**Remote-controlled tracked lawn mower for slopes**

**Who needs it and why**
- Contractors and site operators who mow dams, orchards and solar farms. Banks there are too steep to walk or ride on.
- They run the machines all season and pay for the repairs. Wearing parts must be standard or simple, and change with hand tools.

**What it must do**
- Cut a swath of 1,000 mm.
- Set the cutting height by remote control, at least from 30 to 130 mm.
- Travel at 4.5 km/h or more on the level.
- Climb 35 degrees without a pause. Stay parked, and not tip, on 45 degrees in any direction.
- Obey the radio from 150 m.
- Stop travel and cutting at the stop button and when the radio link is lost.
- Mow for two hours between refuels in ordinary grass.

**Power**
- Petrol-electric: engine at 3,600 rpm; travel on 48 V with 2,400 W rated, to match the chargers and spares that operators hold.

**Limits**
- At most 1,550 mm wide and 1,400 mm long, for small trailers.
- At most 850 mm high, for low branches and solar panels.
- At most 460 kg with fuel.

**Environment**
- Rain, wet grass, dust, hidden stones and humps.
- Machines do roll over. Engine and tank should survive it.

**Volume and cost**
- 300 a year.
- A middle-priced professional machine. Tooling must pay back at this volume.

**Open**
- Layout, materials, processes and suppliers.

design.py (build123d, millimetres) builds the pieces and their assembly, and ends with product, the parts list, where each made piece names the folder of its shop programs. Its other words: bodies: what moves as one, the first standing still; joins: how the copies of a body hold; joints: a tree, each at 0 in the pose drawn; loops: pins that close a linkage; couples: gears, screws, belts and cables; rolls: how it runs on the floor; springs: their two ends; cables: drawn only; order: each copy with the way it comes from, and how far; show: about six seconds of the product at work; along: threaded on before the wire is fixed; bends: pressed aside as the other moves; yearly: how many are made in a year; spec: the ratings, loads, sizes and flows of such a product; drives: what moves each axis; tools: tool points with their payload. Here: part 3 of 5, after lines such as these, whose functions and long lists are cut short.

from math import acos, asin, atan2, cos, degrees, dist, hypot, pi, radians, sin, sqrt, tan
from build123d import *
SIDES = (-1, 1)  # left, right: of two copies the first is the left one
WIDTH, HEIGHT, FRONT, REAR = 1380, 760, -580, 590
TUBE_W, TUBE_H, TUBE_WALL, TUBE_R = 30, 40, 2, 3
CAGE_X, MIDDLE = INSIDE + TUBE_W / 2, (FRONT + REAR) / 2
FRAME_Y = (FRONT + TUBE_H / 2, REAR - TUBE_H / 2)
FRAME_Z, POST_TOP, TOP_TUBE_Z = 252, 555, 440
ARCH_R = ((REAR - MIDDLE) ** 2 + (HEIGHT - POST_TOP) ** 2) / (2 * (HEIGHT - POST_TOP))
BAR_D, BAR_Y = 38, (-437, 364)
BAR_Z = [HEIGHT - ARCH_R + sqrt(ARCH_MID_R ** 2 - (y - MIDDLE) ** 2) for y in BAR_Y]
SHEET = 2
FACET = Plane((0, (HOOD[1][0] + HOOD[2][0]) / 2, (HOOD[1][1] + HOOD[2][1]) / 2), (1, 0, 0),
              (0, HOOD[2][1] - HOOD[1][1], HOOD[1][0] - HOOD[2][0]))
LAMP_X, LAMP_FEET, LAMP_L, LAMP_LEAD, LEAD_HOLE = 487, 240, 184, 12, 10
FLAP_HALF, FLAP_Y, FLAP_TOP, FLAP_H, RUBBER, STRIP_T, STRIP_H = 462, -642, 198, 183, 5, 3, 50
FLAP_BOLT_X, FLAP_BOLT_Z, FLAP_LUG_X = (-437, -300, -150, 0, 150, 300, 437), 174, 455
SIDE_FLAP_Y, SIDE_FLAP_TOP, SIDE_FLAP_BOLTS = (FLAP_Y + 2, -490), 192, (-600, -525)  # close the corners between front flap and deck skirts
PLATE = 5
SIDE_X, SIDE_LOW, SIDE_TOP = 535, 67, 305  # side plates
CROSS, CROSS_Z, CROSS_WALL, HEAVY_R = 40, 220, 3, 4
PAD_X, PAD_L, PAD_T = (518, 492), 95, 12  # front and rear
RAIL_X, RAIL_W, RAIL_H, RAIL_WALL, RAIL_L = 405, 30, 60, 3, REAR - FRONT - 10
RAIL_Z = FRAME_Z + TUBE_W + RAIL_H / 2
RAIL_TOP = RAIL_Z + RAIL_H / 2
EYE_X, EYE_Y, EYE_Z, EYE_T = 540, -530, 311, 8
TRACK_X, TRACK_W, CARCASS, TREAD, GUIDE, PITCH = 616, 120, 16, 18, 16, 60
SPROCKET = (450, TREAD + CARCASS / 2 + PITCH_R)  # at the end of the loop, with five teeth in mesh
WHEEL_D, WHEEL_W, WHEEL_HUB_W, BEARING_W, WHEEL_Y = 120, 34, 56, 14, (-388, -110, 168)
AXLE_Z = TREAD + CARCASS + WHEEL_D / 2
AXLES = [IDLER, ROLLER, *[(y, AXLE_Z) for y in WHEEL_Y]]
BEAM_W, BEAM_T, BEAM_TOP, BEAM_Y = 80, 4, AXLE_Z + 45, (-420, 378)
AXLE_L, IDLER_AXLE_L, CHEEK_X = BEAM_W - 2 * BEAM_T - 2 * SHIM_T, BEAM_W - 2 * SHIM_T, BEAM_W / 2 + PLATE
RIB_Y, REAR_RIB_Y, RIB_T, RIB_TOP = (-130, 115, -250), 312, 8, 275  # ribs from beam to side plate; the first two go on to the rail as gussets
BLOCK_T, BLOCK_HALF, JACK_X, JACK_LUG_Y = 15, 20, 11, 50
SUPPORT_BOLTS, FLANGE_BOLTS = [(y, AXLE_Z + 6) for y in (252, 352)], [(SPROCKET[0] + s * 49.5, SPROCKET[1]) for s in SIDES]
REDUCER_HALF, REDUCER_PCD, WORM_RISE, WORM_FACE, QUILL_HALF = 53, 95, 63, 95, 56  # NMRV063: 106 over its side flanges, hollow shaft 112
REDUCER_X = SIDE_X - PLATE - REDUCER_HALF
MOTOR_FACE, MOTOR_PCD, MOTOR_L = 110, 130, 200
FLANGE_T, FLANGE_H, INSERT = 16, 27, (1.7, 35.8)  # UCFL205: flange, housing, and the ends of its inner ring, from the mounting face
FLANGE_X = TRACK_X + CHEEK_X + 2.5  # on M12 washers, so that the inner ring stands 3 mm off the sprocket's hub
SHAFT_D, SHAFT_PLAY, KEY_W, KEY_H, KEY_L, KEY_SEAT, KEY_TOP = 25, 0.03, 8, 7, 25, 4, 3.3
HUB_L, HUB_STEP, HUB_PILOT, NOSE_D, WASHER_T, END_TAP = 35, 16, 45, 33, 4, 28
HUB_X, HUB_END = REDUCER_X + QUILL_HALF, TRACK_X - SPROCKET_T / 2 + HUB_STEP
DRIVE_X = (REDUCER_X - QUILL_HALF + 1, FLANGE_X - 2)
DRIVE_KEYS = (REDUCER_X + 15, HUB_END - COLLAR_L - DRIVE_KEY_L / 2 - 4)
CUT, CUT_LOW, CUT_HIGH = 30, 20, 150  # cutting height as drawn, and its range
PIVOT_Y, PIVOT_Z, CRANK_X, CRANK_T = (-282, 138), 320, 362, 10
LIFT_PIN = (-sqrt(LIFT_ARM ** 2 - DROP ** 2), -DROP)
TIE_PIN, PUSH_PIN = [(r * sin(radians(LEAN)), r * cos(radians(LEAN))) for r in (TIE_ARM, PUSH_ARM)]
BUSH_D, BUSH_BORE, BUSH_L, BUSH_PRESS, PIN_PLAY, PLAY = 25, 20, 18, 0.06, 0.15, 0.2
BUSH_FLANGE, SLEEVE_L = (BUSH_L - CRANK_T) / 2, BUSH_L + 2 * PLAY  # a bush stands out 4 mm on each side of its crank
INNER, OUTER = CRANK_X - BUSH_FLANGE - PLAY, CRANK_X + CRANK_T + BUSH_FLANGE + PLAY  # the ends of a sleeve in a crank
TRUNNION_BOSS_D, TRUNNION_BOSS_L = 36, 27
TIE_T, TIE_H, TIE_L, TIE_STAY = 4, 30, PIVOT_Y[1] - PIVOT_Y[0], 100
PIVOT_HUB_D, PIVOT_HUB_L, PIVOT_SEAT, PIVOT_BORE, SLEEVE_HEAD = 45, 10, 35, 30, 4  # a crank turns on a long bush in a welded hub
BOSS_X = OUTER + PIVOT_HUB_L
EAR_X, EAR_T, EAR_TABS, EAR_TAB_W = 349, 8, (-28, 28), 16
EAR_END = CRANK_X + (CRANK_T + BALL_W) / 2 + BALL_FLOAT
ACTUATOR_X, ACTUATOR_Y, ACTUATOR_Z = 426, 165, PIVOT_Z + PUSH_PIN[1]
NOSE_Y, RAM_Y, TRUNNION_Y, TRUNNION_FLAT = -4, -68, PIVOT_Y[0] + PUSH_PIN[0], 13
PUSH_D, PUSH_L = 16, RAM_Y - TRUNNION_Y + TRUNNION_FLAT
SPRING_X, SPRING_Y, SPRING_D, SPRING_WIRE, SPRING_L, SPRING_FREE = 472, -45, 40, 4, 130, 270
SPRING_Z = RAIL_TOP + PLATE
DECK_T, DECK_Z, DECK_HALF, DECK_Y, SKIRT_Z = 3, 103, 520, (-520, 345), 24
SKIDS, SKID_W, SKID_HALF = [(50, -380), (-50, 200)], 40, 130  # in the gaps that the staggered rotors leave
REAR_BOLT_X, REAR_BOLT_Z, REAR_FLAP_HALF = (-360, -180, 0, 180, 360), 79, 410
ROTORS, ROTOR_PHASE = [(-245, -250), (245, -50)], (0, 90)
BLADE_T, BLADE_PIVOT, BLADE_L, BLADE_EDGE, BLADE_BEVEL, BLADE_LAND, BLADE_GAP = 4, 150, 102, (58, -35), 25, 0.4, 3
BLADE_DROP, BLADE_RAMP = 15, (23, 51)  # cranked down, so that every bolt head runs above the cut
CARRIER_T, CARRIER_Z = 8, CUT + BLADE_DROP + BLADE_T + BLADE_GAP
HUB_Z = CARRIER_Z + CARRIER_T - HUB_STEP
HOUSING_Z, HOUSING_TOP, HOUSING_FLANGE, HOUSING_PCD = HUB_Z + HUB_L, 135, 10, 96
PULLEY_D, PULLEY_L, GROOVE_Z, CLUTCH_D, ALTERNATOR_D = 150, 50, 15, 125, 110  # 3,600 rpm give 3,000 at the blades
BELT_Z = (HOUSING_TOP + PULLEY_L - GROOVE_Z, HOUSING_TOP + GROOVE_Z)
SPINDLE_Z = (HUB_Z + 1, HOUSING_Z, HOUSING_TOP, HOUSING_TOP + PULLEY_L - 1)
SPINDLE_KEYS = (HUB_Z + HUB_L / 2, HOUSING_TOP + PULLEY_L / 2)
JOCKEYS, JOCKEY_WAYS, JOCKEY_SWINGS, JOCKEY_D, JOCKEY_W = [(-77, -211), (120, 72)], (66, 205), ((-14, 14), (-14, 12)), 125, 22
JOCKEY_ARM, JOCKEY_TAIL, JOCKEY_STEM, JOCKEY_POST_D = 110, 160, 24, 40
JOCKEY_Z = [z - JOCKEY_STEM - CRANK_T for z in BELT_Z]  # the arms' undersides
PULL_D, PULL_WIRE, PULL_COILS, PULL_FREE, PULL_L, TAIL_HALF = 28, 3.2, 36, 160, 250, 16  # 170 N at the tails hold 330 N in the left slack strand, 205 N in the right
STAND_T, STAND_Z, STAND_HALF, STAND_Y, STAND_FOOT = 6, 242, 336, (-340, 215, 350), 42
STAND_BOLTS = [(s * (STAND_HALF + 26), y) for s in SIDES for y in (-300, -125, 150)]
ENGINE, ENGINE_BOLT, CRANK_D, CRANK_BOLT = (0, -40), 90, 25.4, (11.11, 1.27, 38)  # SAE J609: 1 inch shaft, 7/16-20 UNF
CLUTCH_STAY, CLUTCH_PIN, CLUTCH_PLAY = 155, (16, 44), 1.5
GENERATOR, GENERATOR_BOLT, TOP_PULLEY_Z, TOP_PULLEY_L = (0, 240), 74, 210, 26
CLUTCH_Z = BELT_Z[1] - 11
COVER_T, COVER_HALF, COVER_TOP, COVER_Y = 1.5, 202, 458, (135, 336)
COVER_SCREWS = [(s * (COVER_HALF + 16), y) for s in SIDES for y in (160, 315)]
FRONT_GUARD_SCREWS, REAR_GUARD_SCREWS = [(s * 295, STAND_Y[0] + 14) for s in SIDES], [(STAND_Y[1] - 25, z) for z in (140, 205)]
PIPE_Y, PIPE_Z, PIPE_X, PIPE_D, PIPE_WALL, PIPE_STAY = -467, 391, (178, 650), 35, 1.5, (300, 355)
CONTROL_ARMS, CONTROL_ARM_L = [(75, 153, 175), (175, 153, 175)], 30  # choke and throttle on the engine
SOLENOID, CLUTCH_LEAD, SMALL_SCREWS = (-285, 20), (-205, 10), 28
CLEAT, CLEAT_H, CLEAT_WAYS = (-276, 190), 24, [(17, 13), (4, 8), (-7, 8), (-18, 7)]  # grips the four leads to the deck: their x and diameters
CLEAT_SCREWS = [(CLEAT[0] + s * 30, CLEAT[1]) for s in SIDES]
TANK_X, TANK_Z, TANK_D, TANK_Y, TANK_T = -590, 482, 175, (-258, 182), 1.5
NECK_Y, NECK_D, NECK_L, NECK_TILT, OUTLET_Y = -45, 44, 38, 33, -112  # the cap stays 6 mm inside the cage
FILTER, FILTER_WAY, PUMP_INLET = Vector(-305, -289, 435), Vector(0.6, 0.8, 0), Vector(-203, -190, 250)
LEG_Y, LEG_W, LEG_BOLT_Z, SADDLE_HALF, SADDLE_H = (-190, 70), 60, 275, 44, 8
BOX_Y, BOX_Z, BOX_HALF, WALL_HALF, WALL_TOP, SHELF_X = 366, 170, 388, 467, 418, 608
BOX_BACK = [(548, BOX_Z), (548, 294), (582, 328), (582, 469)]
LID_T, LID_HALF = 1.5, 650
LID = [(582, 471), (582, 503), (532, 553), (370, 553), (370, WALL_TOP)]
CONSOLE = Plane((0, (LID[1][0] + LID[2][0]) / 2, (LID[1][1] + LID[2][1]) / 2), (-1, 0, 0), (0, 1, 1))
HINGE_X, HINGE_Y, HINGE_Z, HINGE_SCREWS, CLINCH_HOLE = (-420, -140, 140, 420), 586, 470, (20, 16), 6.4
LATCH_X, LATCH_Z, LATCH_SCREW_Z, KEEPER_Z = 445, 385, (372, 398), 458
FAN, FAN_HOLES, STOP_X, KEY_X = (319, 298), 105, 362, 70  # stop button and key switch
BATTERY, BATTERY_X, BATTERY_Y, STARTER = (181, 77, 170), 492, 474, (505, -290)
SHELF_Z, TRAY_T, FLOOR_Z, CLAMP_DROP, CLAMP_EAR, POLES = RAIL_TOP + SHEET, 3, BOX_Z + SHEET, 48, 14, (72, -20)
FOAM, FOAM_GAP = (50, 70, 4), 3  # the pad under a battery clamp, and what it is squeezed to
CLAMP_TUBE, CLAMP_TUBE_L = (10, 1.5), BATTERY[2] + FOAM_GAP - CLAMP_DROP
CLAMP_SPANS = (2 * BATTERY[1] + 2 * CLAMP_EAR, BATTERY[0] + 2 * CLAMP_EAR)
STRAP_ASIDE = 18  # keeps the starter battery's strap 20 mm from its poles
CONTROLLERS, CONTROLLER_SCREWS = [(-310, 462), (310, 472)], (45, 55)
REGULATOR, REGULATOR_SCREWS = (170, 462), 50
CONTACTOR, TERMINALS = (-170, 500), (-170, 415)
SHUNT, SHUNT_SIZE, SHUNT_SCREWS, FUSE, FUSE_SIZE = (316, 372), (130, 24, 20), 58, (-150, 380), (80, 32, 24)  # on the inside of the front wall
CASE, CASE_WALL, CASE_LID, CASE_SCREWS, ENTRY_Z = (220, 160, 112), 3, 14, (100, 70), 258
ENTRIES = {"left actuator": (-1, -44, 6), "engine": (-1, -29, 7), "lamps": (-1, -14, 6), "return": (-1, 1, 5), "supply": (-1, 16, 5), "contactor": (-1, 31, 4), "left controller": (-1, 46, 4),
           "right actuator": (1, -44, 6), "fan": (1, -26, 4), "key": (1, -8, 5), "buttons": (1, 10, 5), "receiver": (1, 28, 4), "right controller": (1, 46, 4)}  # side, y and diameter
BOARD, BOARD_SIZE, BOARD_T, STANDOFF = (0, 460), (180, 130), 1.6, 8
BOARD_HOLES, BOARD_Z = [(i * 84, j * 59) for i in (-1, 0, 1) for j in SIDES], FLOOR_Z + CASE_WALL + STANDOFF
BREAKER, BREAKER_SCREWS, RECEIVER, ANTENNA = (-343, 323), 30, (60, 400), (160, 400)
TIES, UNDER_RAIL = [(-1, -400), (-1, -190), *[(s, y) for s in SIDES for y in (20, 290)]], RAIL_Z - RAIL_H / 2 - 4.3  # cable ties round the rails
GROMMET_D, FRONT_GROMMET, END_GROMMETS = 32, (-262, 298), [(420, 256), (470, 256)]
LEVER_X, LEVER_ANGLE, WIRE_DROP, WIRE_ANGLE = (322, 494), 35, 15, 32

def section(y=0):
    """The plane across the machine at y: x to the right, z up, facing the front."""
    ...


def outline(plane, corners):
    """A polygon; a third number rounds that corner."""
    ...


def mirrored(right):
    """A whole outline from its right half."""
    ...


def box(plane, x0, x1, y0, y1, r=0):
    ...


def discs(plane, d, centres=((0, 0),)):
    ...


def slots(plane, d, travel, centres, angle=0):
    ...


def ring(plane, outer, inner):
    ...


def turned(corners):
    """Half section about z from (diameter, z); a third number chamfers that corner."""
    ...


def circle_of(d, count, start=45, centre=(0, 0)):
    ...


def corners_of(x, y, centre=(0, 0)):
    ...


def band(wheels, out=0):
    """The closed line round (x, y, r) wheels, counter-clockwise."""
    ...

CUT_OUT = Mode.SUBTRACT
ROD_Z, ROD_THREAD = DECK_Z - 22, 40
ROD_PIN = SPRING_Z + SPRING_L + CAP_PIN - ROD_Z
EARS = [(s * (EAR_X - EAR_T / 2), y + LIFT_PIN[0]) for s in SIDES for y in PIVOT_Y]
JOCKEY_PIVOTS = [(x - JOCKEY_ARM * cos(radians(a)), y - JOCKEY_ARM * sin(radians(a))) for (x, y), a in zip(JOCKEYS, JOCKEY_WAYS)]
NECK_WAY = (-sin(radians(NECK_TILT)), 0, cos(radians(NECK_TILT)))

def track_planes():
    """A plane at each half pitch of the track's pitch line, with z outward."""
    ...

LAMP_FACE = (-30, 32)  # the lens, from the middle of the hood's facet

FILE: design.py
def make_lamp():
    """Housing with its end brackets; the origin lies on the hood."""
    (y, z), facet = LAMP_FACE, Plane((0, 0, 0), (1, 0, 0), FACET.z_dir)
    with BuildPart() as lamp:
        extrude(outline(Plane.YZ, [(y, z - 17, 2), (y + 30, z - 15, 6), (y + 40, z, 6), (y + 36, z + 15, 6), (y, z + 17, 2)]), LAMP_L / 2 - 5, both=True)
        for s in SIDES:
            extrude(outline(Plane.YZ.offset(s * (LAMP_L / 2 - 7)), [(y - 1, z - 18, 3), (y + 32, z - 17, 7), (y + 43, z, 7), (y + 38, z + 18, 7), (y - 1, z + 18, 3)]), s * 7)
            x = s * (LAMP_L / 2 + 12)
            extrude(discs(Plane.YZ.offset(s * LAMP_L / 2), 12, [(-13, 20)]), s * 16)
            extrude(Plane.YZ.offset(s * (LAMP_L / 2 + 16)) * Pos(-13, 20) * hexagon(10), s * 4)  # pivot bolt, and the end cap's screws
            extrude(discs(Plane.YZ.offset(s * LAMP_L / 2), 5, [(y + 8, z + 11), (y + 33, z + 9)]), s * 1.5)
            extrude(outline(Plane(facet.from_local_coords((x, 0, 0)), facet.y_dir, facet.x_dir), [(-10, 0), (10, 0), (10, 34, 9), (-10, 34, 9)]), 1.5, both=True)
            extrude(outline(facet, [(x, -10), (s * (LAMP_FEET / 2 + 11), -10, 9), (s * (LAMP_FEET / 2 + 11), 10, 9), (x, 10)]), 3)
        extrude(box(Plane.XY.offset(z + 15), -LAMP_L / 2 + 7, LAMP_L / 2 - 7, y + 12, y + 15), 4, mode=CUT_OUT)
        extrude(box(section(y), -82, 82, z - 10, z + 10, 3), -4, mode=CUT_OUT)
        extrude(discs(facet, 6.6, [(s * LAMP_FEET / 2, 0) for s in SIDES]), 3, mode=CUT_OUT)
    return lamp.part


def make_lamp_lens():
    y, z = LAMP_FACE
    with BuildPart() as lens:
        extrude(box(section(y), -82, 82, z - 10, z + 10, 3), -4)
        extrude(discs(section(y), 16, [(27 * k - 67.5, z) for k in range(6)]), -2, mode=CUT_OUT)
        extrude(discs(section(y), 7, [(x, z + s * 12.5) for x in (-80, -22, 22, 80) for s in SIDES]), 2)
    return lens.part


def make_lever_box():
    """Its saddle sits on the rear bar; z points to the front."""
    z = BAR_D / 2
    with BuildPart() as case:
        extrude(outline(Plane.XY.offset(z), mirrored([(40, -48, 10), (48, 0, 14), (28, 30, 26)])), 26)
        chamfer(case.faces().sort_by(Axis.Z)[-1].edges(), 2.5)
        extrude(box(Plane.XY.offset(z - 6), -24, 24, -15, 15), 6)
        extrude(discs(Plane.YZ, BAR_D), 30, both=True, mode=CUT_OUT)
        extrude(slots(Plane.XY.offset(z + 26), 3, 54, [(0, -20), (0, -32)]), -1.5, mode=CUT_OUT)
        throat = Plane.XY.offset(z + 9.9)
        extrude(discs(throat, 30.2), 6.2, mode=CUT_OUT)
        for s in SIDES:
            extrude(box(throat.rotated((0, 0, s * LEVER_ANGLE)), -6, 6, 0, 60), 6.2, mode=CUT_OUT)
        extrude(outline(throat, [(0, 0), (60 * sin(radians(LEVER_ANGLE)), 60 * cos(radians(LEVER_ANGLE))), (-60 * sin(radians(LEVER_ANGLE)), 60 * cos(radians(LEVER_ANGLE)))]), 6.2, mode=CUT_OUT)
        extrude(box(throat.shift_origin((0, -WIRE_DROP, z + 9.9)).rotated((0, 0, WIRE_ANGLE)), -70, 0, -3.1, 3.1), 6.2, mode=CUT_OUT)  # way of the Bowden cable
        extrude(discs(Plane.XY.offset(z), 14), 26)
        extrude(discs(Plane.XY, 6.4), 50, mode=CUT_OUT)
        extrude(discs(Plane.XY.offset(z + 26), 13), -3, mode=CUT_OUT)
    return case.part


def make_lever():
    blade = Plane.XY.offset(BAR_D / 2 + 10).rotated((0, 0, -LEVER_ANGLE))
    with BuildPart() as lever:
        extrude(discs(blade, 30), 6)
        extrude(box(blade, -6, 6, 0, 78), 6)
        extrude(discs(blade.offset(-18), 17, [(0, 78)]), 42)
        extrude(discs(blade.offset(24), 10, [(0, 78)]), -12, mode=CUT_OUT)
        extrude(discs(blade, 14.2), 6, mode=CUT_OUT)
    return lever.part


def make_battery_pad():
    w, length, t = FOAM
    with BuildPart() as pad:
        extrude(box(Plane.XY, -w / 2, w / 2, -length / 2, length / 2), -t)
    return pad.part


def make_battery():
    length, width, height = BATTERY
    with BuildPart() as battery:
        extrude(box(Plane.XY, -length / 2, length / 2, -width / 2, width / 2, 4), height)
        chamfer(battery.faces().sort_by(Axis.Z)[-1].edges(), 1.5)
        extrude(discs(Plane.XY.offset(height), 14, [(s * POLES[0], POLES[1]) for s in SIDES]), 6)
    return battery.part


def unit(length, width, height, screws, d=5, fins=0):
    """A closed electrical unit that is screwed on from beneath, with a terminal strip on top."""
    with BuildPart() as case:
        extrude(box(Plane.XY, -length / 2, length / 2, -width / 2, width / 2, 3), height)
        if fins:
            extrude([box(Plane.XY.offset(height), x - 1, x + 1, -width / 2 + 26, width / 2) for x in (length * ((k + 0.5) / fins - 0.5) for k in range(fins))], 14)
        extrude(box(Plane.XY.offset(height), -length / 2 + 5, length / 2 - 5, -width / 2 + 3, -width / 2 + 15), 10)
        extrude(discs(Plane.XY, d, screws), 12, mode=CUT_OUT)
    return case.part


SMALL_HOLES, SHUNT_HOLES = [[(s * x, 0) for s in SIDES] for x in (SMALL_SCREWS, SHUNT_SCREWS)]


def make_starter_solenoid():
    with BuildPart() as solenoid:
        extrude(slots(Plane.XY, 20, 2 * SMALL_SCREWS, [(0, 0)]), 2)
        extrude(discs(Plane.XY, 38), 40)
        extrude(box(Plane.XY.offset(40), -19, 19, -24, 24, 5), 16)
        extrude(discs(Plane.XY.offset(56), 6, [(0, s * 14) for s in SIDES]), 16)
        extrude(discs(Plane.XY, 6.6, SMALL_HOLES), 2, mode=CUT_OUT)
    return solenoid.part


def make_receiver():
    with BuildPart() as receiver:
        extrude(box(Plane.XY, -24, 24, -14, 14, 2), 15)
    return receiver.part


def make_board_case():
    """Each cable passes a membrane in an end wall."""
    x, y, top = CASE[0] / 2, CASE[1] / 2, CASE[2] - CASE_LID
    with BuildPart() as case:
        extrude(box(Plane.XY, -x, x, -y, y, 6), top)
        extrude(box(Plane.XY.offset(CASE_WALL), CASE_WALL - x, x - CASE_WALL, CASE_WALL - y, y - CASE_WALL, 3), top, mode=CUT_OUT)
        extrude(discs(Plane.XY, 16, corners_of(*CASE_SCREWS)), top)
        extrude(discs(Plane.XY.offset(CASE_WALL), 7, BOARD_HOLES), STANDOFF)
        for s, place, d in ENTRIES.values():
            extrude(discs(Plane.YZ.offset(s * x), 12, [(place, ENTRY_Z - FLOOR_Z)]), s * 2)
            extrude(discs(Plane.YZ.offset(s * x), d + 0.4, [(place, ENTRY_Z - FLOOR_Z)]), CASE_WALL, both=True, mode=CUT_OUT)
        extrude(discs(Plane.XY.offset(CASE_WALL), 3, BOARD_HOLES), STANDOFF, mode=CUT_OUT)
        extrude(discs(Plane.XY, 5, corners_of(*CASE_SCREWS)), 12, mode=CUT_OUT)
        extrude(discs(Plane.XY.offset(top), 4, corners_of(*CASE_SCREWS)), -14, mode=CUT_OUT)
    return case.part


def make_case_lid():
    x, y = CASE[0] / 2, CASE[1] / 2
    with BuildPart() as lid:
        extrude(box(Plane.XY, -x, x, -y, y, 6), CASE_LID)
        extrude(box(Plane.XY, CASE_WALL - x, x - CASE_WALL, CASE_WALL - y, y - CASE_WALL, 3), CASE_LID - CASE_WALL, mode=CUT_OUT)
        extrude(discs(Plane.XY, 16, corners_of(*CASE_SCREWS)), CASE_LID)
        extrude(discs(Plane.XY, 4.5, corners_of(*CASE_SCREWS)), CASE_LID, mode=CUT_OUT)
    return lid.part


def make_lid_seal():
    """Stuck inside the back wall; its lip stands up behind the lid's edge, and sheds the water outward."""
    y, z, lid = BOX_BACK[-1][0] - SHEET, BOX_BACK[-1][1], LID[0][0] - LID_T
    with BuildPart() as seal:
        extrude(outline(Plane.YZ, [(y, z - 9), (y, z + 3), (lid, z + 8), (lid, z + 10), (y - 2, z + 5), (y - 2, z - 9)]), SHELF_X - 2 * SHEET, both=True)
    return seal.part


def make_antenna():
    with BuildPart() as antenna:
        revolve(turned([(0, -16), (12, -16), (12, 0), (46, 0), (46, 8, 3), (0, 8)]), Axis.Z)
    return antenna.part


def make_cable_cleat():
    with BuildPart() as cleat:
        extrude(box(Plane.XY, -37, 37, -8, 8, 3), CLEAT_H)
        for x, d in CLEAT_WAYS:
            extrude(discs(Plane.XZ, d + 0.2, [(x, CLEAT_H / 2)]), 8, both=True, mode=CUT_OUT)
        extrude(discs(Plane.XY, 6.6, [(x - CLEAT[0], 0) for x, _ in CLEAT_SCREWS]), CLEAT_H, mode=CUT_OUT)
    return cleat.part


def make_cable_tie():
    """Drawn tight round a rail and the leads under it."""
    x, z, low = RAIL_W / 2 - HEAVY_R, RAIL_H / 2 - HEAVY_R, UNDER_RAIL - RAIL_Z
    wrapped = [(x, -z, HEAVY_R), (x, z, HEAVY_R), (-x, z, HEAVY_R), (-x, -z, HEAVY_R), (-4.2, low, 4.3), (4.2, low, 4.3)]
    with BuildPart() as tie:
        extrude(Plane.XZ * Face(band(wrapped, 1.3), [band(wrapped)]), 2.4, both=True)
    return tie.part


def make_fan():
    with BuildPart() as fan:
        extrude(box(Plane.XY, -60, 60, -60, 60, 6), 25)
        extrude(ring(Plane.XY, 114, 44), 25, mode=CUT_OUT)
        extrude([box(Plane.XY.offset(4).rotated((0, 0, a)), 18, 58, -7, 7) for a in range(0, 360, 45)], 3)
        extrude(discs(Plane.XY, 4.4, corners_of(FAN_HOLES / 2, FAN_HOLES / 2)), 25, mode=CUT_OUT)
    return fan.part


def make_fan_guard():
    holes = corners_of(FAN_HOLES / 2, FAN_HOLES / 2)
    with BuildPart() as guard:
        revolve([turned([(d, 1), (d + 3.6, 1), (d + 3.6, 3.5), (d, 3.5)]) for d in range(22, 120, 15)], Axis.Z)
        extrude([box(Plane.XY.rotated((0, 0, a)), -72, 72, -1.5, 1.5) for a in (45, 135)], 2)
        extrude(discs(Plane.XY, 10, holes), 2)
        extrude(discs(Plane.XY, 4.5, holes), 2, mode=CUT_OUT)
    return guard.part


def make_button():
    """A 22 mm mushroom button with its contact block."""
    with BuildPart() as button:
        revolve(turned([(0, -40), (20, -40), (20, -14), (22, -14), (22, 0), (29, 0), (29, 7), (16, 7), (16, 14), (40, 14), (40, 22, 3), (0, 22)]), Axis.Z)
    return button.part


def make_key_switch():
    """A 22 mm switch with its key in."""
    with BuildPart() as switch:
        revolve(turned([(0, -40), (20, -40), (20, -14), (22, -14), (22, 0), (29, 0), (29, 5, 1.5), (0, 5)]), Axis.Z)
        extrude(box(Plane.XZ, -10, 10, 4, 18, 4), 1.2, both=True)
    return switch.part


def make_button_nut():
    with BuildPart() as nut:
        extrude(hexagon(27), 5)
        extrude(discs(Plane.XY, 22), 5, mode=CUT_OUT)
    return nut.part


def make_rocker_switch():
    with BuildPart() as switch:
        extrude(box(Plane.XY, -10.5, 10.5, -7.5, 7.5), 2)
        extrude(box(Plane.XY, -9.5, 9.5, -6.35, 6.35), -11)
        extrude(box(Plane.XY, -3.9, 3.9, -2.4, 2.4), -17.1)
        extrude(outline(Plane.XZ, [(-8.3, 2), (8.3, 2), (8.3, 5.1), (-8.3, 3)]), 5, both=True)
    return switch.part


def make_grommet(hole=GROMMET_D, bore=24, sheet=SHEET):
    with BuildPart() as grommet:
        revolve(turned([(bore, -sheet - 3), (hole - 1, -sheet - 3), (hole + 2, -sheet), (hole, -sheet), (hole, 0), (hole + 6, 0), (hole + 6, 2, 1), (bore, 2)]), Axis.Z)
    return grommet.part


def hinge_leaf(way, knuckles):
    """Pin along x; the leaf lies on the sheet at y = -4, and reaches up or down."""
    with BuildPart() as leaf:
        extrude(box(Plane.XZ, -30, 30, way * 4.2, way * 26), 4)
        for a, b in knuckles:
            extrude(discs(Plane.YZ.offset(a), 8), b - a)
            extrude(box(Plane.XZ, a, b, 0, way * 5), 4)
        with Locations(*[Plane((s * HINGE_SCREWS[0], 0, way * HINGE_SCREWS[1]), z_dir=(0, 1, 0)) for s in SIDES]):
            CounterSinkHole(5.5 / 2, 11.2 / 2, 4, 90)  # ISO 10642 M5
        extrude(discs(Plane.YZ, 4 if way < 0 else 4.1), 30, both=True, mode=Mode.ADD if way < 0 else CUT_OUT)
    return leaf.part


def make_latch_base():
    with BuildPart() as base:
        extrude(box(Plane.XZ, -13, 13, -20, 20, 3), 5)
        extrude(box(Plane.XZ, -6, 6, -6, 6), 15)
        extrude(discs(Plane.YZ, 4, [(-10, 0)]), 12, both=True)
        extrude(discs(Plane.XZ, 4, [(0, z - LATCH_Z) for z in LATCH_SCREW_Z]), 5, mode=CUT_OUT)
    return base.part


def make_latch_hook():
    top = KEEPER_Z + 8 - LATCH_Z
    with BuildPart() as hook:
        extrude(outline(Plane.YZ, [(-14.5, -4.5, 4), (-5.5, -4.5, 4), (-5.5, 22), (-11, 30), (-11, top), (-2, top), (-2, top + 3), (-14.5, top + 3, 3)]), 11, both=True)
        extrude(box(Plane.XZ, -6.1, 6.1, -8, 14), 20, mode=CUT_OUT)
        extrude(discs(Plane.YZ, 4.1, [(-10, 0)]), 12, both=True, mode=CUT_OUT)
    return hook.part


def make_latch_keeper():
    with BuildPart() as keeper:
        extrude(outline(Plane.YZ, [(0, -8), (0, 8), (-13, 8), (-13, 5), (-5, 2), (-5, -8)]), 14, both=True)
        extrude(discs(Plane.XZ, 4, [(s * 9, 0) for s in SIDES]), 6, mode=CUT_OUT)
    return keeper.part


# Standard parts: across flats and head height, height of hexagon and of the whole lock nut, washer
HEXAGON = {4: (7, 2.8), 6: (10, 4), 8: (13, 5.3), 10: (16, 6.4), 12: (18, 7.5), 16: (24, 10)}
NUT = {4: (3.2, 5), 6: (5.2, 7), 8: (6.8, 9.2), 10: (8.4, 11.4), 12: (10.8, 14.4)}
WASHER = {6: (6.4, 12, 1.6), 8: (8.4, 16, 1.6), 10: (10.5, 20, 2), 12: (13, 24, 2.5), 16: (17, 30, 3)}
PAN = {3: (5.6, 2.4), 4: (8, 3.1), 5: (9.5, 3.7), 6: (12, 4.6)}


def hexagon(flats):
    return outline(Plane.XY, circle_of(flats / cos(pi / 6), 6, 0))


def make_bolt(d, length):
    with BuildPart() as bolt:
        extrude(hexagon(HEXAGON[d][0]), HEXAGON[d][1])
        extrude(discs(Plane.XY, d), -length)
    return bolt.part


def make_crank_bolt():
    d, _, length = CRANK_BOLT
    with BuildPart() as bolt:
        extrude(hexagon(15.9), 7.1)
        extrude(discs(Plane.XY, d), -length)
    return bolt.part


def make_cap_screw(d, length):
    with BuildPart() as screw:
        revolve(turned([(0, -length), (d, -length), (d, 0), (1.5 * d + 1, 0), (1.5 * d + 1, d, 0.7), (0, d)]), Axis.Z)
        extrude(Pos(0, 0, d) * hexagon(0.75 * d), -d / 2, mode=CUT_OUT)
    return screw.part


def make_pan_screw(d, length):
    head, height = PAN[d]
    with BuildPart() as screw:
        revolve(turned([(0, -length), (d, -length), (d, 0), (head, 0), (head, 0.45 * height), (0.6 * head, height), (0, height)]), Axis.Z)
    return screw.part


def make_countersunk_screw(d, length):
    with BuildPart() as screw:
        revolve(turned([(0, -length), (d, -length), (d, -0.62 * d), (2.24 * d, 0), (0, 0)]), Axis.Z)
        extrude(hexagon(0.6 * d), -0.4 * d, mode=CUT_OUT)
    return screw.part


def make_clinch_nut():
    with BuildPart() as nut:
        revolve(turned([(5, -0.9), (CLINCH_HOLE, -0.9), (CLINCH_HOLE, 0), (8.7, 0), (8.7, 2), (5, 2)]), Axis.Z)
    return nut.part


def make_nut(d, lock=True):
    flats, (height, whole) = HEXAGON[d][0], NUT[d]
    with BuildPart() as nut:
        extrude(hexagon(flats), height)
        if lock:
            revolve(turned([(0, height), (0.94 * flats, height), (0.8 * flats, whole), (0, whole)]), Axis.Z)
        extrude(discs(Plane.XY, d), whole, mode=CUT_OUT)
    return nut.part


def make_washer(d):
    with BuildPart() as washer:
        extrude(ring(Plane.XY, WASHER[d][1], WASHER[d][0]), WASHER[d][2])
    return washer.part


def make_race(bore, outside, width, edge):
    """One ring of a ball bearing; edge is the diameter that is chamfered."""
    with BuildPart() as race:
        revolve(turned([(d, z, 0.6) if d == edge else (d, z) for d, z in ((bore, 0), (outside, 0), (outside, width), (bore, width))]), Axis.Z)
    return race.part


def make_key(length=KEY_L):
    with BuildPart() as key:
        extrude(slots(Plane.YZ.offset(SHAFT_D / 2 - KEY_SEAT), KEY_W, length - KEY_W, [(0, 0)], 90), KEY_H)
    return key.part


# Where the copies stand
X, Y, Z = Vector(1, 0, 0), Vector(0, 1, 0), Vector(0, 0, 1)


def at(x, y, z, way=Z, key=None):
    """A place whose own z points along way, and whose own x points along key."""
    way = Vector(way)
    return Plane((x, y, z), key or (Y if abs(way.X) > 0.5 else X), way).location


def turn(s):
    """A right-hand piece turned round for the left side."""
    return Rot(0, 0, 90 - 90 * s)


def on_crank(s, y, pin, x, way=1):
    """A place on a pin of the crank that is pivoted at y, pointing outboard, or inboard if way is -1."""
    return at(s * x, y + pin[0], PIVOT_Z + pin[1], X * s * way)


def both_ends(wheels, half):
    """Two places on each axle, pointing away from its wheel."""
    return [at(x + e * half, y, z, X * e) for x, y, z in wheels for e in SIDES]


def jacks(back, key=None):
    """Places on the four tension screws, so far behind the idlers."""
    return [at(x + e * (CHEEK_X + JACK_X), y + back, z, Y, key or X * e) for x, y, z in IDLERS for e in SIDES]


CRANKS = [(s, y) for s in SIDES for y in PIVOT_Y]
WHEELS = [(s * TRACK_X, y, z) for s in SIDES for y, z in AXLES]
IDLERS, ROLLERS, ROAD_WHEELS = WHEELS[::len(AXLES)], WHEELS[1::len(AXLES)], [w for w in WHEELS if w[2] == AXLE_Z]
EYE_INNER, EYE_OUTER = ACTUATOR_X - SLEEVE_L / 2, ACTUATOR_X + SLEEVE_L / 2
STAY_PIN, M12_WASHER = (TIE_PIN[0] + TIE_STAY, TIE_PIN[1]), WASHER[12][2]
WORM = (SPROCKET[0] - WORM_FACE, SPROCKET[1] + WORM_RISE)
FIRST_HOLE = track_planes()[2].origin
TOOTH_ANGLE = atan2(FIRST_HOLE.Z - SPROCKET[1], FIRST_HOLE.Y - SPROCKET[0])
ROTOR_AT = [Pos(*r) * Rot(0, 0, a) for r, a in zip(ROTORS, ROTOR_PHASE)]

BLADE_AT = [r * Rot(0, 0, a) * Pos(BLADE_PIVOT, 0, CUT + BLADE_DROP) for r in ROTOR_AT for a in (0, 180)]
JOCKEY_AT = [Pos(*p, z) * Rot(0, 0, a) for p, z, a in zip(JOCKEY_PIVOTS, JOCKEY_Z, JOCKEY_WAYS)]
PULL_AT = [j * at(JOCKEY_TAIL, -TAIL_HALF, CRANK_T / 2, -Y, Z) for j in JOCKEY_AT]
ANCHOR_AT = [j * Pos(JOCKEY_TAIL, -TAIL_HALF - PULL_L, DECK_Z - z) for j, z in zip(JOCKEY_AT, JOCKEY_Z)]
ENGINE_AT, TANK_TOP = Pos(*ENGINE, STAND_Z), TANK_Z + TANK_D / 2
NECK_AT = at(TANK_X, NECK_Y, TANK_Z, NECK_WAY, Y) * Pos(0, 0, TANK_D / 2)
LAMP_SCREWS = [FACET.location * Pos(i * LAMP_X + j * LAMP_FEET / 2, 0) for i in SIDES for j in SIDES]
LEVER_AT = [at(x, BAR_Y[1], BAR_Z[1], -Y) for x in LEVER_X]
HINGE_AT = [Pos(x, HINGE_Y, HINGE_Z) for x in HINGE_X]
LATCH_AT = [Pos(s * LATCH_X, BOX_Y, LATCH_Z) for s in SIDES]
STARTER_Z = RAIL_TOP + TRAY_T
CLAMP_AT = [at(x, y, z + BATTERY[2] + FOAM_GAP, Z, Y) for x, y, z in (*[(s * BATTERY_X, BATTERY_Y, SHELF_Z) for s in SIDES], (*STARTER, STARTER_Z))]
CLAMP_BOLTS = [*[(s * BATTERY_X, BATTERY_Y + e * CLAMP_SPANS[0] / 2, SHELF_Z, SHEET) for s in SIDES for e in SIDES],
               *[(STARTER[0] + STRAP_ASIDE, STARTER[1] + e * CLAMP_SPANS[1] / 2, STARTER_Z, TRAY_T) for e in SIDES]]
STRIP_Y = FLAP_Y - RUBBER - STRIP_T
SHAFT_ENDS = [*[at(s * (DRIVE_X[0] - 1), *SPROCKET, -X * s) for s in SIDES], *[at(*r, z, Z * e) for r in ROTORS for z, e in ((HUB_Z, -1), (HOUSING_TOP + PULLEY_L, 1))],
              at(*GENERATOR, TOP_PULLEY_Z, -Z), at(*ENGINE, CLUTCH_Z, -Z)]

PLACES = {
    "Post": [Pos(s * CAGE_X, y, FRAME_Z) * turn(e) for s in SIDES for y, e in zip(FRAME_Y, (1, -1))],
    "Arch": [Pos(s * CAGE_X, MIDDLE, HEIGHT - ARCH_R) for s in SIDES],
    "Frame tube": [Pos(0, y, z + TUBE_W / 2) for y, z in ((FRAME_Y[0], FRAME_Z), (FRAME_Y[1], FRAME_Z), (FRAME_Y[0], TOP_TUBE_Z))],
    "Front bar": [Pos(0, BAR_Y[0], BAR_Z[0])],
    "Rear bar": [Pos(0, BAR_Y[1], BAR_Z[1])],
    "Hood": [Pos()],
    "Centre panel": [Pos()],
    "Flap bar": [Pos()],
    "Flap lug": [Pos(s * (FLAP_LUG_X - PLATE / 2)) for s in SIDES],
    "Side flap": [Pos(s * (FLAP_LUG_X + RUBBER / 2)) for s in SIDES],
    "Side strip": [Pos(s * (FLAP_LUG_X + RUBBER + STRIP_T / 2)) for s in SIDES],
    "Front flap": [Pos(0, FLAP_Y)],
    "Front strip": [Pos(0, FLAP_Y - RUBBER)],
    "Cross tube": [Pos(0, y, CROSS_Z) for y in FRAME_Y],
    "Cage pad": [Pos(s * x, y, FRAME_Z - PAD_T) for s in SIDES for x, y in zip(PAD_X, FRAME_Y)],
    "Rail": [Pos(s * RAIL_X, MIDDLE, RAIL_Z) for s in SIDES],
    "Pivot boss": [on_crank(s, y, (0, 0), BOSS_X) for s, y in CRANKS],
    "Side plate": [Pos(s * (SIDE_X + PLATE / 2)) for s in SIDES],
    "Reducer pad": [Pos(s * (SIDE_X - PLATE / 2), *SPROCKET) for s in SIDES],
    "Gusset": [Pos(0, y) * turn(s) for s in SIDES for y in RIB_Y[:2]],
    "Outrigger": [Pos(s * SPRING_X, SPRING_Y, SPRING_Z) * turn(s) for s in SIDES],
    "Tie down": [Pos(s * EYE_X, EYE_Y, EYE_Z) * turn(s) for s in SIDES],
    "Tie down gusset": [Pos(s * EYE_X, EYE_Y + EYE_T / 2, EYE_Z) * Rot(0, 90 - 90 * s, 0) for s in SIDES],
    "Actuator lug": [Pos(s * (EYE_INNER - EAR_T / 2), ACTUATOR_Y, ACTUATOR_Z) for s in SIDES],
    "Starter tray": [Pos(*STARTER, RAIL_TOP)],
    "Track beam": [Pos(s * TRACK_X) for s in SIDES],
    "Beam rib": [Pos(0, y) * turn(s) for s in SIDES for y in RIB_Y],
    "Rear rib": [Pos(0, REAR_RIB_Y) * turn(s) for s in SIDES],
    "Idler cheek": [Pos(x + e * (CHEEK_X - PLATE / 2)) for x, _, _ in IDLERS for e in SIDES],
    "Roller cheek": [Pos(x + e * (CHEEK_X - PLATE / 2)) for x, _, _ in ROLLERS for e in SIDES],
    "Tension lug": jacks(JACK_LUG_Y),
    "Tension block": both_ends(IDLERS, CHEEK_X),
    "Wheel": [at(*w, X) for w in WHEELS],
    "Wheel axle": [at(*w, X) for w in ROAD_WHEELS],
    "Idler axle": [at(*w, X) for w in WHEELS if w not in ROAD_WHEELS],
    "Wheel spacer": both_ends(ROAD_WHEELS, WHEEL_HUB_W / 2),
    "Idler spacer": both_ends([w for w in WHEELS if w not in ROAD_WHEELS], WHEEL_HUB_W / 2),
    "Axle shim": [p for w in WHEELS for p in both_ends([w], (AXLE_L if w in ROAD_WHEELS else IDLER_AXLE_L) / 2)],
    "Sprocket": [at(s * TRACK_X, *SPROCKET, X, (0, cos(TOOTH_ANGLE), sin(TOOTH_ANGLE))) for s in SIDES],
    "Sprocket hub": [at(s * HUB_X, *SPROCKET, X * s, Z) for s in SIDES],
    "Blade hub": [r * at(0, 0, HOUSING_Z, -Z) for r in ROTOR_AT],
    "Drive shaft": [at(s * DRIVE_X[0], *SPROCKET, X * s, Z) for s in SIDES],
    "End washer": [*SHAFT_ENDS, *[b * at(0, 0, -0.3, -Z) for b in BLADE_AT], *[at(*p, DECK_Z - DECK_T, -Z) for p in JOCKEY_PIVOTS]],
    "Sprocket support": [Pos(s * (FLANGE_X + PLATE / 2)) for s in SIDES],
    "Bell crank": [Pos(s * (CRANK_X + CRANK_T / 2), y, PIVOT_Z) for s, y in CRANKS],
    "Pivot hub": [on_crank(s, y, (0, 0), CRANK_X + CRANK_T) for s, y in CRANKS],
    "Hub bush": [on_crank(s, y, (0, 0), INNER + PLAY) for s, y in CRANKS],
    "Hub sleeve": [on_crank(s, y, (0, 0), INNER) for s, y in CRANKS],
    "Pivot bush": [*[on_crank(s, y, TIE_PIN, INNER + PLAY) for s, y in CRANKS],
                   *[on_crank(s, PIVOT_Y[0], PUSH_PIN, x, way) for x, way in ((OUTER - PLAY, -1), (INNER + PLAY + TRUNNION_BOSS_L, 1)) for s in SIDES],
                   *[j * Pos(0, 0, -BUSH_FLANGE) for j in JOCKEY_AT]],
    "Pivot sleeve": [*[on_crank(s, y, TIE_PIN, INNER) for s, y in CRANKS], *[on_crank(s, PIVOT_Y[0], STAY_PIN, INNER) for s in SIDES],
                     *[at(s * EYE_INNER, ACTUATOR_Y, ACTUATOR_Z, X * s) for s in SIDES], *[j * Pos(0, 0, -BUSH_FLANGE - PLAY) for j in JOCKEY_AT]],
    "Ear sleeve": [on_crank(s, y, LIFT_PIN, EAR_X) for s, y in CRANKS],
    "Tie bar": [Pos(s * x, PIVOT_Y[0] + TIE_PIN[0], PIVOT_Z + TIE_PIN[1]) for s in SIDES for x in (INNER - TIE_T / 2, OUTER + TIE_T / 2)],
    "Trunnion boss": [on_crank(s, PIVOT_Y[0], PUSH_PIN, CRANK_X + CRANK_T) for s in SIDES],
    "Trunnion": [at(s * INNER, TRUNNION_Y, ACTUATOR_Z, X * s, Z) for s in SIDES],
    "Push rod": [at(s * ACTUATOR_X, RAM_Y, ACTUATOR_Z, -Y) for s in SIDES],
    "Cushion spring": [at(s * ACTUATOR_X, RAM_Y - WASHER[16][2], ACTUATOR_Z, -Y) for s in SIDES],
    "Balance spring": [Pos(s * SPRING_X, SPRING_Y, SPRING_Z) for s in SIDES],
    "Spring rod": [Pos(s * SPRING_X, SPRING_Y, ROD_Z) for s in SIDES],
    "Spring cap": [Pos(s * SPRING_X, SPRING_Y, SPRING_Z + SPRING_L) for s in SIDES],
    "Deck top": [Pos()],
    "Deck skirt": [Pos(0, 0, (DECK_Z - DECK_T + SKIRT_Z) / 2) * Rot(0, 90 - 90 * s, 0) for s in SIDES],
    "Deck skid": [Pos(*p, DECK_Z - DECK_T) for p in SKIDS],
    "Deck ear": [Pos(*p, PIVOT_Z + LIFT_PIN[1]) for p in EARS],
    "Deck rib": [Pos(0, PIVOT_Y[0] + LIFT_PIN[0], DECK_Z)],
    "Rear flap": [Pos(0, DECK_Y[1] + RUBBER)],
    "Rear strip": [Pos(0, DECK_Y[1] + RUBBER + STRIP_T)],
    "Engine stand": [Pos()],
    "Front guard": [Pos()],
    "Rear guard": [Pos()],
    "Clutch pin": [ENGINE_AT * at(0, CLUTCH_STAY, -STAND_T, -Z)],
    "Tail pipe": [at(PIPE_X[0], PIPE_Y, PIPE_Z, X)],
    "Pipe stay": [Pos(PIPE_STAY[0], PIPE_Y - 2, DECK_Z)],
    "Generator cover": [Pos()],
    "Spindle housing": [Pos(*r, DECK_Z) for r in ROTORS],
    "Spindle": [r * Pos(0, 0, SPINDLE_Z[0]) for r in ROTOR_AT],
    "Blade carrier": [r * Pos(0, 0, CARRIER_Z) for r in ROTOR_AT],
    "Blade bush": BLADE_AT,
    "Blade": [b * Pos(0, 0, -BLADE_DROP) for b in BLADE_AT],
    "Spindle pulley": [ROTOR_AT[0] * at(0, 0, HOUSING_TOP + PULLEY_L, -Z), ROTOR_AT[1] * Pos(0, 0, HOUSING_TOP)],
    "Generator pulley": [Pos(*c, TOP_PULLEY_Z) for c in (ENGINE, GENERATOR)],
    "Long jockey post": [Pos(*JOCKEY_PIVOTS[0], DECK_Z)],
    "Short jockey post": [Pos(*JOCKEY_PIVOTS[1], DECK_Z)],
    "Jockey arm": JOCKEY_AT,
    "Jockey spring": PULL_AT,
    "High spring anchor": ANCHOR_AT[:1],
    "Low spring anchor": ANCHOR_AT[1:],
    "Tank shell": [Pos(TANK_X, TANK_Y[0], TANK_Z)],
    "Tank end": [at(TANK_X, y - s * 2, TANK_Z, -Y * s) for s, y in zip(SIDES, TANK_Y)],
    "Filler neck": [NECK_AT],
    "Tank boss": [Pos(TANK_X, OUTLET_Y, TANK_TOP)],
    "Tank leg": [Pos(TANK_X, y, TANK_Z) for y in LEG_Y],
    "Tank saddle": [Pos(TANK_X, y, TANK_Z) for y in LEG_Y],
    "Box front": [Pos()],
    "Box back": [Pos()],
    "Left shelf": [Pos()],
    "Right shelf": [Pos()],
    "Lid": [Pos()],
    "Lid end": [Pos(s * (LID_HALF + LID_T / 2)) for s in SIDES],
    "Battery clamp": CLAMP_AT[:2],
    "Starter clamp": CLAMP_AT[2:],
    "Battery pad": CLAMP_AT,
    "Clamp tube": [Pos(x, y, z) for x, y, z, _ in CLAMP_BOLTS],
    "Control board": [Pos(*BOARD, BOARD_Z)],

    "Track": [Pos(s * TRACK_X) for s in SIDES],
    "Left belt": [Pos(0, 0, BELT_Z[0])],
    "Right belt": [Pos(0, 0, BELT_Z[1])],
    "Generator belt": [Pos(0, 0, TOP_PULLEY_Z + TOP_PULLEY_L / 2)],
    "Reducer": [Pos(s * REDUCER_X, *SPROCKET) for s in SIDES],
    "Reducer output": [at(s * REDUCER_X, *SPROCKET, X, Z) for s in SIDES],
    **dict.fromkeys(("Reducer worm", "Track motor", "Motor rotor"), [at(s * REDUCER_X, *WORM, -Y) for s in SIDES]),
    **dict.fromkeys(("Flange bearing", "Flange bearing insert"), [at(s * FLANGE_X, *SPROCKET, -X * s) for s in SIDES]),
    "Actuator": [Pos(s * ACTUATOR_X, ACTUATOR_Y, ACTUATOR_Z) for s in SIDES],
    "Actuator cap": [at(s * ACTUATOR_X, ACTUATOR_Y - 146, ACTUATOR_Z + 56, -Y) for s in SIDES],
    "Actuator ram": [at(s * ACTUATOR_X, RAM_Y, ACTUATOR_Z, Y) for s in SIDES],
    **dict.fromkeys(("Engine", "Engine shroud", "Fan ring", "Fan screen", "Air cleaner", "Fuel pump", "Pump bracket", "Dipstick", "Muffler", "Crankshaft"), [ENGINE_AT]),
    "Control arm": [ENGINE_AT * Pos(p) for p in CONTROL_ARMS],
    **dict.fromkeys(("Clutch pulley", "Clutch coil"), [Pos(*ENGINE)]),
    **dict.fromkeys(("Generator", "Generator rotor"), [Pos(*GENERATOR, STAND_Z)]),
    **dict.fromkeys(("Jockey hub", "Jockey wheel"), [Pos(*p, z) for p, z in zip(JOCKEYS, BELT_Z)]),
    **dict.fromkeys(("Ear bearing inner", "Ear bearing outer"), [on_crank(s, y, LIFT_PIN, CRANK_X + CRANK_T / 2) for s, y in CRANKS]),
    "Pipe clamp": [at(PIPE_X[0] + 38, PIPE_Y, PIPE_Z, X)],
    "Pipe clip": [Pos(PIPE_STAY[0], PIPE_Y, PIPE_Z)],
    "Fuel cap": [NECK_AT * Pos(0, 0, NECK_L)],
    "Fuel pickup": [Pos(TANK_X, OUTLET_Y, TANK_TOP + 8)],
    "Tank hose clamp": [Pos(TANK_X + 28, OUTLET_Y, TANK_TOP + 19)],
    "Fuel filter": [at(*FILTER, FILTER_WAY, Z)],
    "Fuel hose": [Pos()],
    "Hose clip": [at(*(FILTER + FILTER_WAY * 31), FILTER_WAY, Z), ENGINE_AT * Pos(PUMP_INLET + Z * 2)],
    **dict.fromkeys(("Lamp", "Lamp lens"), [Pos(s * LAMP_X, FACET.origin.Y, FACET.origin.Z) for s in SIDES]),
    **dict.fromkeys(("Lever box", "Lever"), LEVER_AT),
    "Battery": [Pos(s * BATTERY_X, BATTERY_Y + e * BATTERY[1] / 2, SHELF_Z) * turn(-e) for s in SIDES for e in SIDES],
    "Starter battery": [Pos(*STARTER, STARTER_Z) * Rot(0, 0, -90)],
    "Motor controller": [Pos(*c, FLOOR_Z) for c in CONTROLLERS],
    "Charge regulator": [Pos(*REGULATOR, FLOOR_Z)],
    "Contactor": [Pos(*CONTACTOR, FLOOR_Z)],
    "Terminal block": [Pos(*TERMINALS, FLOOR_Z)],
    "Breaker": [at(BREAKER[0], BOX_Y + SHEET, BREAKER[1], Y)],
    "Battery shunt": [at(SHUNT[0], BOX_Y + SHEET, SHUNT[1], Y)],
    "Generator fuse": [at(FUSE[0], BOX_Y + SHEET, FUSE[1], Y)],
    "Board case": [Pos(*BOARD, FLOOR_Z)],
    "Case lid": [Pos(*BOARD, FLOOR_Z + CASE[2] - CASE_LID)],
    "Lid seal": [Pos()],
    "Starter solenoid": [Pos(*SOLENOID, STAND_Z) * Rot(0, 0, 90)],
    "Receiver": [at(RECEIVER[0], BOX_BACK[-1][0] - SHEET, RECEIVER[1], -Y)],
    "Antenna": [at(ANTENNA[0], BOX_BACK[-1][0], ANTENNA[1], Y)],
    "Cable cleat": [Pos(*CLEAT, STAND_Z)],
    "Cable tie": [Pos(s * RAIL_X, y, RAIL_Z) for s, y in TIES],
    "Fan": [at(FAN[0], BOX_Y + SHEET, FAN[1], Y)],
    "Fan guard": [at(FAN[0], BOX_Y, FAN[1], -Y), at(FAN[0], BOX_Y + SHEET + 25, FAN[1], Y)],
    "Start button": [CONSOLE.location],
    "Stop button": [CONSOLE.location * Pos(-STOP_X)],
    "Key switch": [CONSOLE.location * Pos(-KEY_X)],
    "Button nut": [CONSOLE.location * at(x, 0, -LID_T, -Z) for x in (0, -STOP_X, -KEY_X)],
    "Lamp switch": [FACET.location],
    "Grommet": [at(FRONT_GROMMET[0], BOX_Y, FRONT_GROMMET[1], -Y), *[at(s * BOX_HALF, *p, X * s) for s in SIDES for p in END_GROMMETS]],
    "Lamp grommet": [FACET.location * Pos(s * LAMP_X, LAMP_LEAD) for s in SIDES],
    "Clutch grommet": [Pos(*CLUTCH_LEAD, STAND_Z)],
    **dict.fromkeys(("Hinge leaf", "Hinge lid leaf"), HINGE_AT),
    **dict.fromkeys(("Latch base", "Latch hook"), LATCH_AT),
    "Latch keeper": [Pos(s * LATCH_X, LID[-1][0], KEEPER_Z) for s in SIDES],

    **dict.fromkeys(("Wheel bearing inner", "Wheel bearing outer"), both_ends(WHEELS, WHEEL_HUB_W / 2 - BEARING_W)),
    **dict.fromkeys(("Spindle bearing inner", "Spindle bearing outer"), [at(*r, z, Z * e) for r in ROTORS for z, e in ((HOUSING_Z + 15, -1), (HOUSING_TOP - 15, 1))]),
    "Drive key": [at(s * x, *SPROCKET, X, Z) for s in SIDES for x in DRIVE_KEYS],
    "Spindle key": [r * Pos(0, 0, z) for r in ROTOR_AT for z in SPINDLE_KEYS],
    "End bolt": [p * Pos(0, 0, WASHER_T) for p in SHAFT_ENDS[:-1]],
    "Crank bolt": [SHAFT_ENDS[-1] * Pos(0, 0, WASHER_T)],
    "Axle bolt": both_ends(ROAD_WHEELS, BEAM_W / 2) + both_ends(ROLLERS, CHEEK_X),
    "Idler bolt": both_ends(IDLERS, CHEEK_X + BLOCK_T),
    "Tension screw": jacks(BLOCK_HALF + 80, Z),
    "Tension nut": jacks(JACK_LUG_Y + BLOCK_T, Z),
    "Reducer bolt": [at(s * (SIDE_X + PLATE), *p, X * s) for s in SIDES for p in circle_of(REDUCER_PCD, 4, 45, SPROCKET)],
    "Motor screw": [at(x, WORM[0] - 12, z, -Y) for s in SIDES for x, z in circle_of(MOTOR_PCD, 4, 45, (s * REDUCER_X, WORM[1]))],
    "Support washer": [at(s * (TRACK_X + CHEEK_X), *p, X * s) for s in SIDES for p in SUPPORT_BOLTS],
    "Support bolt": [at(s * (FLANGE_X + PLATE), *p, X * s) for s in SIDES for p in SUPPORT_BOLTS],
    "Support nut": [at(s * (TRACK_X + BEAM_W / 2 - BEAM_T), *p, -X * s) for s in SIDES for p in SUPPORT_BOLTS],
    "Flange washer": [at(s * (FLANGE_X - FLANGE_T), *p, -X * s) for s in SIDES for p in FLANGE_BOLTS],
    "Flange bolt": [at(s * (FLANGE_X + PLATE), *p, X * s) for s in SIDES for p in FLANGE_BOLTS],
    "Flange nut": [at(s * (FLANGE_X - FLANGE_T - M12_WASHER), *p, -X * s) for s in SIDES for p in FLANGE_BOLTS],
    "Pivot washer": [*[on_crank(s, y, LIFT_PIN, EAR_END) for s, y in CRANKS],
                     *[on_crank(s, PIVOT_Y[0], PUSH_PIN, INNER, -1) for s in SIDES], *[at(s * EYE_OUTER, ACTUATOR_Y, ACTUATOR_Z, X * s) for s in SIDES],
                     *[at(s * ACTUATOR_X, RAM_Y - PUSH_L, ACTUATOR_Z, -Y) for s in SIDES], *[j * Pos(0, 0, CRANK_T + BUSH_FLANGE + PLAY) for j in JOCKEY_AT]],
    "Pivot bolt": [on_crank(s, y, (0, 0), INNER - SLEEVE_HEAD, -1) for s, y in CRANKS],
    "Ear bolt": [on_crank(s, y, LIFT_PIN, EAR_END + M12_WASHER) for s, y in CRANKS],
    "Ear nut": [on_crank(s, y, LIFT_PIN, EAR_X - EAR_T, -1) for s, y in CRANKS],
    "Tie bolt": [on_crank(s, y, TIE_PIN, OUTER + TIE_T) for s, y in CRANKS],
    "Tie nut": [on_crank(s, y, TIE_PIN, INNER - TIE_T, -1) for s, y in CRANKS],
    "Stay bolt": [on_crank(s, PIVOT_Y[0], STAY_PIN, INNER - TIE_T, -1) for s in SIDES],
    "Stay nut": [on_crank(s, PIVOT_Y[0], STAY_PIN, OUTER + TIE_T) for s in SIDES],
    "Trunnion bolt": [on_crank(s, PIVOT_Y[0], PUSH_PIN, INNER - M12_WASHER, -1) for s in SIDES],
    "Actuator bolt": [at(s * (EYE_OUTER + M12_WASHER), ACTUATOR_Y, ACTUATOR_Z, X * s) for s in SIDES],
    "Actuator nut": [at(s * (EYE_INNER - EAR_T), ACTUATOR_Y, ACTUATOR_Z, -X * s) for s in SIDES],
    "Cushion washer": [at(s * ACTUATOR_X, RAM_Y, ACTUATOR_Z, -Y) for s in SIDES],
    "Push rod nut": [at(s * ACTUATOR_X, RAM_Y - PUSH_L - M12_WASHER, ACTUATOR_Z, -Y) for s in SIDES],
    "Spring rod nut": [at(s * SPRING_X, SPRING_Y, z, Z * e) for s in SIDES for z, e in ((DECK_Z, 1), (DECK_Z - DECK_T, -1))],
    "Cap bolt": [at(s * (SPRING_X + SPRING_D / 2), SPRING_Y, ROD_Z + ROD_PIN, X * s) for s in SIDES],
    "Cap nut": [at(s * (SPRING_X - SPRING_D / 2), SPRING_Y, ROD_Z + ROD_PIN, -X * s) for s in SIDES],
    "Housing bolt": [at(*p, DECK_Z - DECK_T, -Z) for r in ROTORS for p in circle_of(HOUSING_PCD, 4, 45, r)],
    "Blade bolt": [b * at(0, 0, -0.3 - WASHER_T, -Z) for b in BLADE_AT],
    "Blade nut": [b * Pos(0, 0, BLADE_T + BLADE_GAP + CARRIER_T) for b in BLADE_AT],

    "Stand bolt": [Pos(*p, DECK_Z + STAND_T) for p in STAND_BOLTS],
    "Stand nut": [at(*p, DECK_Z - DECK_T, -Z) for p in STAND_BOLTS],
    "Engine bolt": [at(*p, STAND_Z - STAND_T, -Z) for p in corners_of(ENGINE_BOLT, ENGINE_BOLT, ENGINE)],
    "Generator washer": [at(*p, STAND_Z - STAND_T, -Z) for p in corners_of(GENERATOR_BOLT, GENERATOR_BOLT, GENERATOR)],
    "Generator bolt": [at(*p, STAND_Z - STAND_T - WASHER[10][2], -Z, Y) for p in corners_of(GENERATOR_BOLT, GENERATOR_BOLT, GENERATOR)],
    "Clutch bolt": [ENGINE_AT * Pos(0, CLUTCH_STAY)],
    "Clutch nut": [ENGINE_AT * at(0, CLUTCH_STAY, -STAND_T - CLUTCH_PIN[1], -Z)],
    "Long jockey bolt": [at(*JOCKEY_PIVOTS[0], DECK_Z - DECK_T - WASHER_T, -Z)],
    "Short jockey bolt": [at(*JOCKEY_PIVOTS[1], DECK_Z - DECK_T - WASHER_T, -Z)],
    "Jockey axle bolt": [at(*p, z, -Z) for p, z in zip(JOCKEYS, JOCKEY_Z)],
    "Jockey nut": [*[Pos(*p, z + JOCKEY_W / 2 + 2) for p, z in zip(JOCKEYS, BELT_Z)], *[j * Pos(0, 0, CRANK_T + BUSH_FLANGE + PLAY + M12_WASHER) for j in JOCKEY_AT]],
    "Guard screw": [*[Pos(*p, STAND_Z + COVER_T) for p in FRONT_GUARD_SCREWS], *[at(s * (STAND_HALF + COVER_T), *p, X * s) for s in SIDES for p in REAR_GUARD_SCREWS]],
    "Pipe bolt": [at(PIPE_STAY[0], PIPE_Y + 2, PIPE_STAY[1], Y)],
    "Pipe nut": [at(PIPE_STAY[0], PIPE_Y - 2 - DECK_T, PIPE_STAY[1], -Y)],
    "Cleat screw": [Pos(*p, STAND_Z + CLEAT_H) for p in CLEAT_SCREWS],
    "Cover screw": [*[Pos(*p, STAND_Z + COVER_T) for p in COVER_SCREWS], *[Pos(SOLENOID[0], SOLENOID[1] + s * SMALL_SCREWS, STAND_Z + 2) for s in SIDES]],
    "Flap washer": [at(s * FLAP_BOLT_X[-1], STRIP_Y, FLAP_BOLT_Z, -Y) for s in SIDES],
    "Flap bolt": [*[at(x, STRIP_Y - WASHER[8][2] * (abs(x) == FLAP_BOLT_X[-1]), FLAP_BOLT_Z, -Y) for x in FLAP_BOLT_X],
                  *[at(x, DECK_Y[1] + RUBBER + STRIP_T, REAR_BOLT_Z, Y) for x in REAR_BOLT_X]],
    "Flap nut": [*[at(x, FLAP_Y + SHEET, FLAP_BOLT_Z, Y) for x in FLAP_BOLT_X], *[at(x, DECK_Y[1] - DECK_T, REAR_BOLT_Z, -Y) for x in REAR_BOLT_X]],
    "Side flap bolt": [at(s * (FLAP_LUG_X + RUBBER + STRIP_T), y, FLAP_BOLT_Z, X * s) for s in SIDES for y in SIDE_FLAP_BOLTS],
    "Side flap nut": [at(s * (FLAP_LUG_X - PLATE), y, FLAP_BOLT_Z, -X * s) for s in SIDES for y in SIDE_FLAP_BOLTS],
    "Tank bolt": [at(-SIDE_X, y + s * LEG_W / 4, LEG_BOLT_Z, X) for y in LEG_Y for s in SIDES],
    "Tank nut": [at(-SIDE_X - 2 * PLATE, y + s * LEG_W / 4, LEG_BOLT_Z, -X) for y in LEG_Y for s in SIDES],
    "Lamp bolt": [p * Pos(0, 0, 3) for p in LAMP_SCREWS],
    "Lamp nut": [p * at(0, 0, -SHEET, -Z) for p in LAMP_SCREWS],
    "Lever screw": [p * Pos(0, 0, BAR_D / 2 + 23) for p in LEVER_AT],
    "Lever nut": [p * at(0, 0, -BAR_D / 2, -Z) for p in LEVER_AT],
    "Clamp bolt": [Pos(x, y, z + CLAMP_TUBE_L + SHEET) for x, y, z, _ in CLAMP_BOLTS],
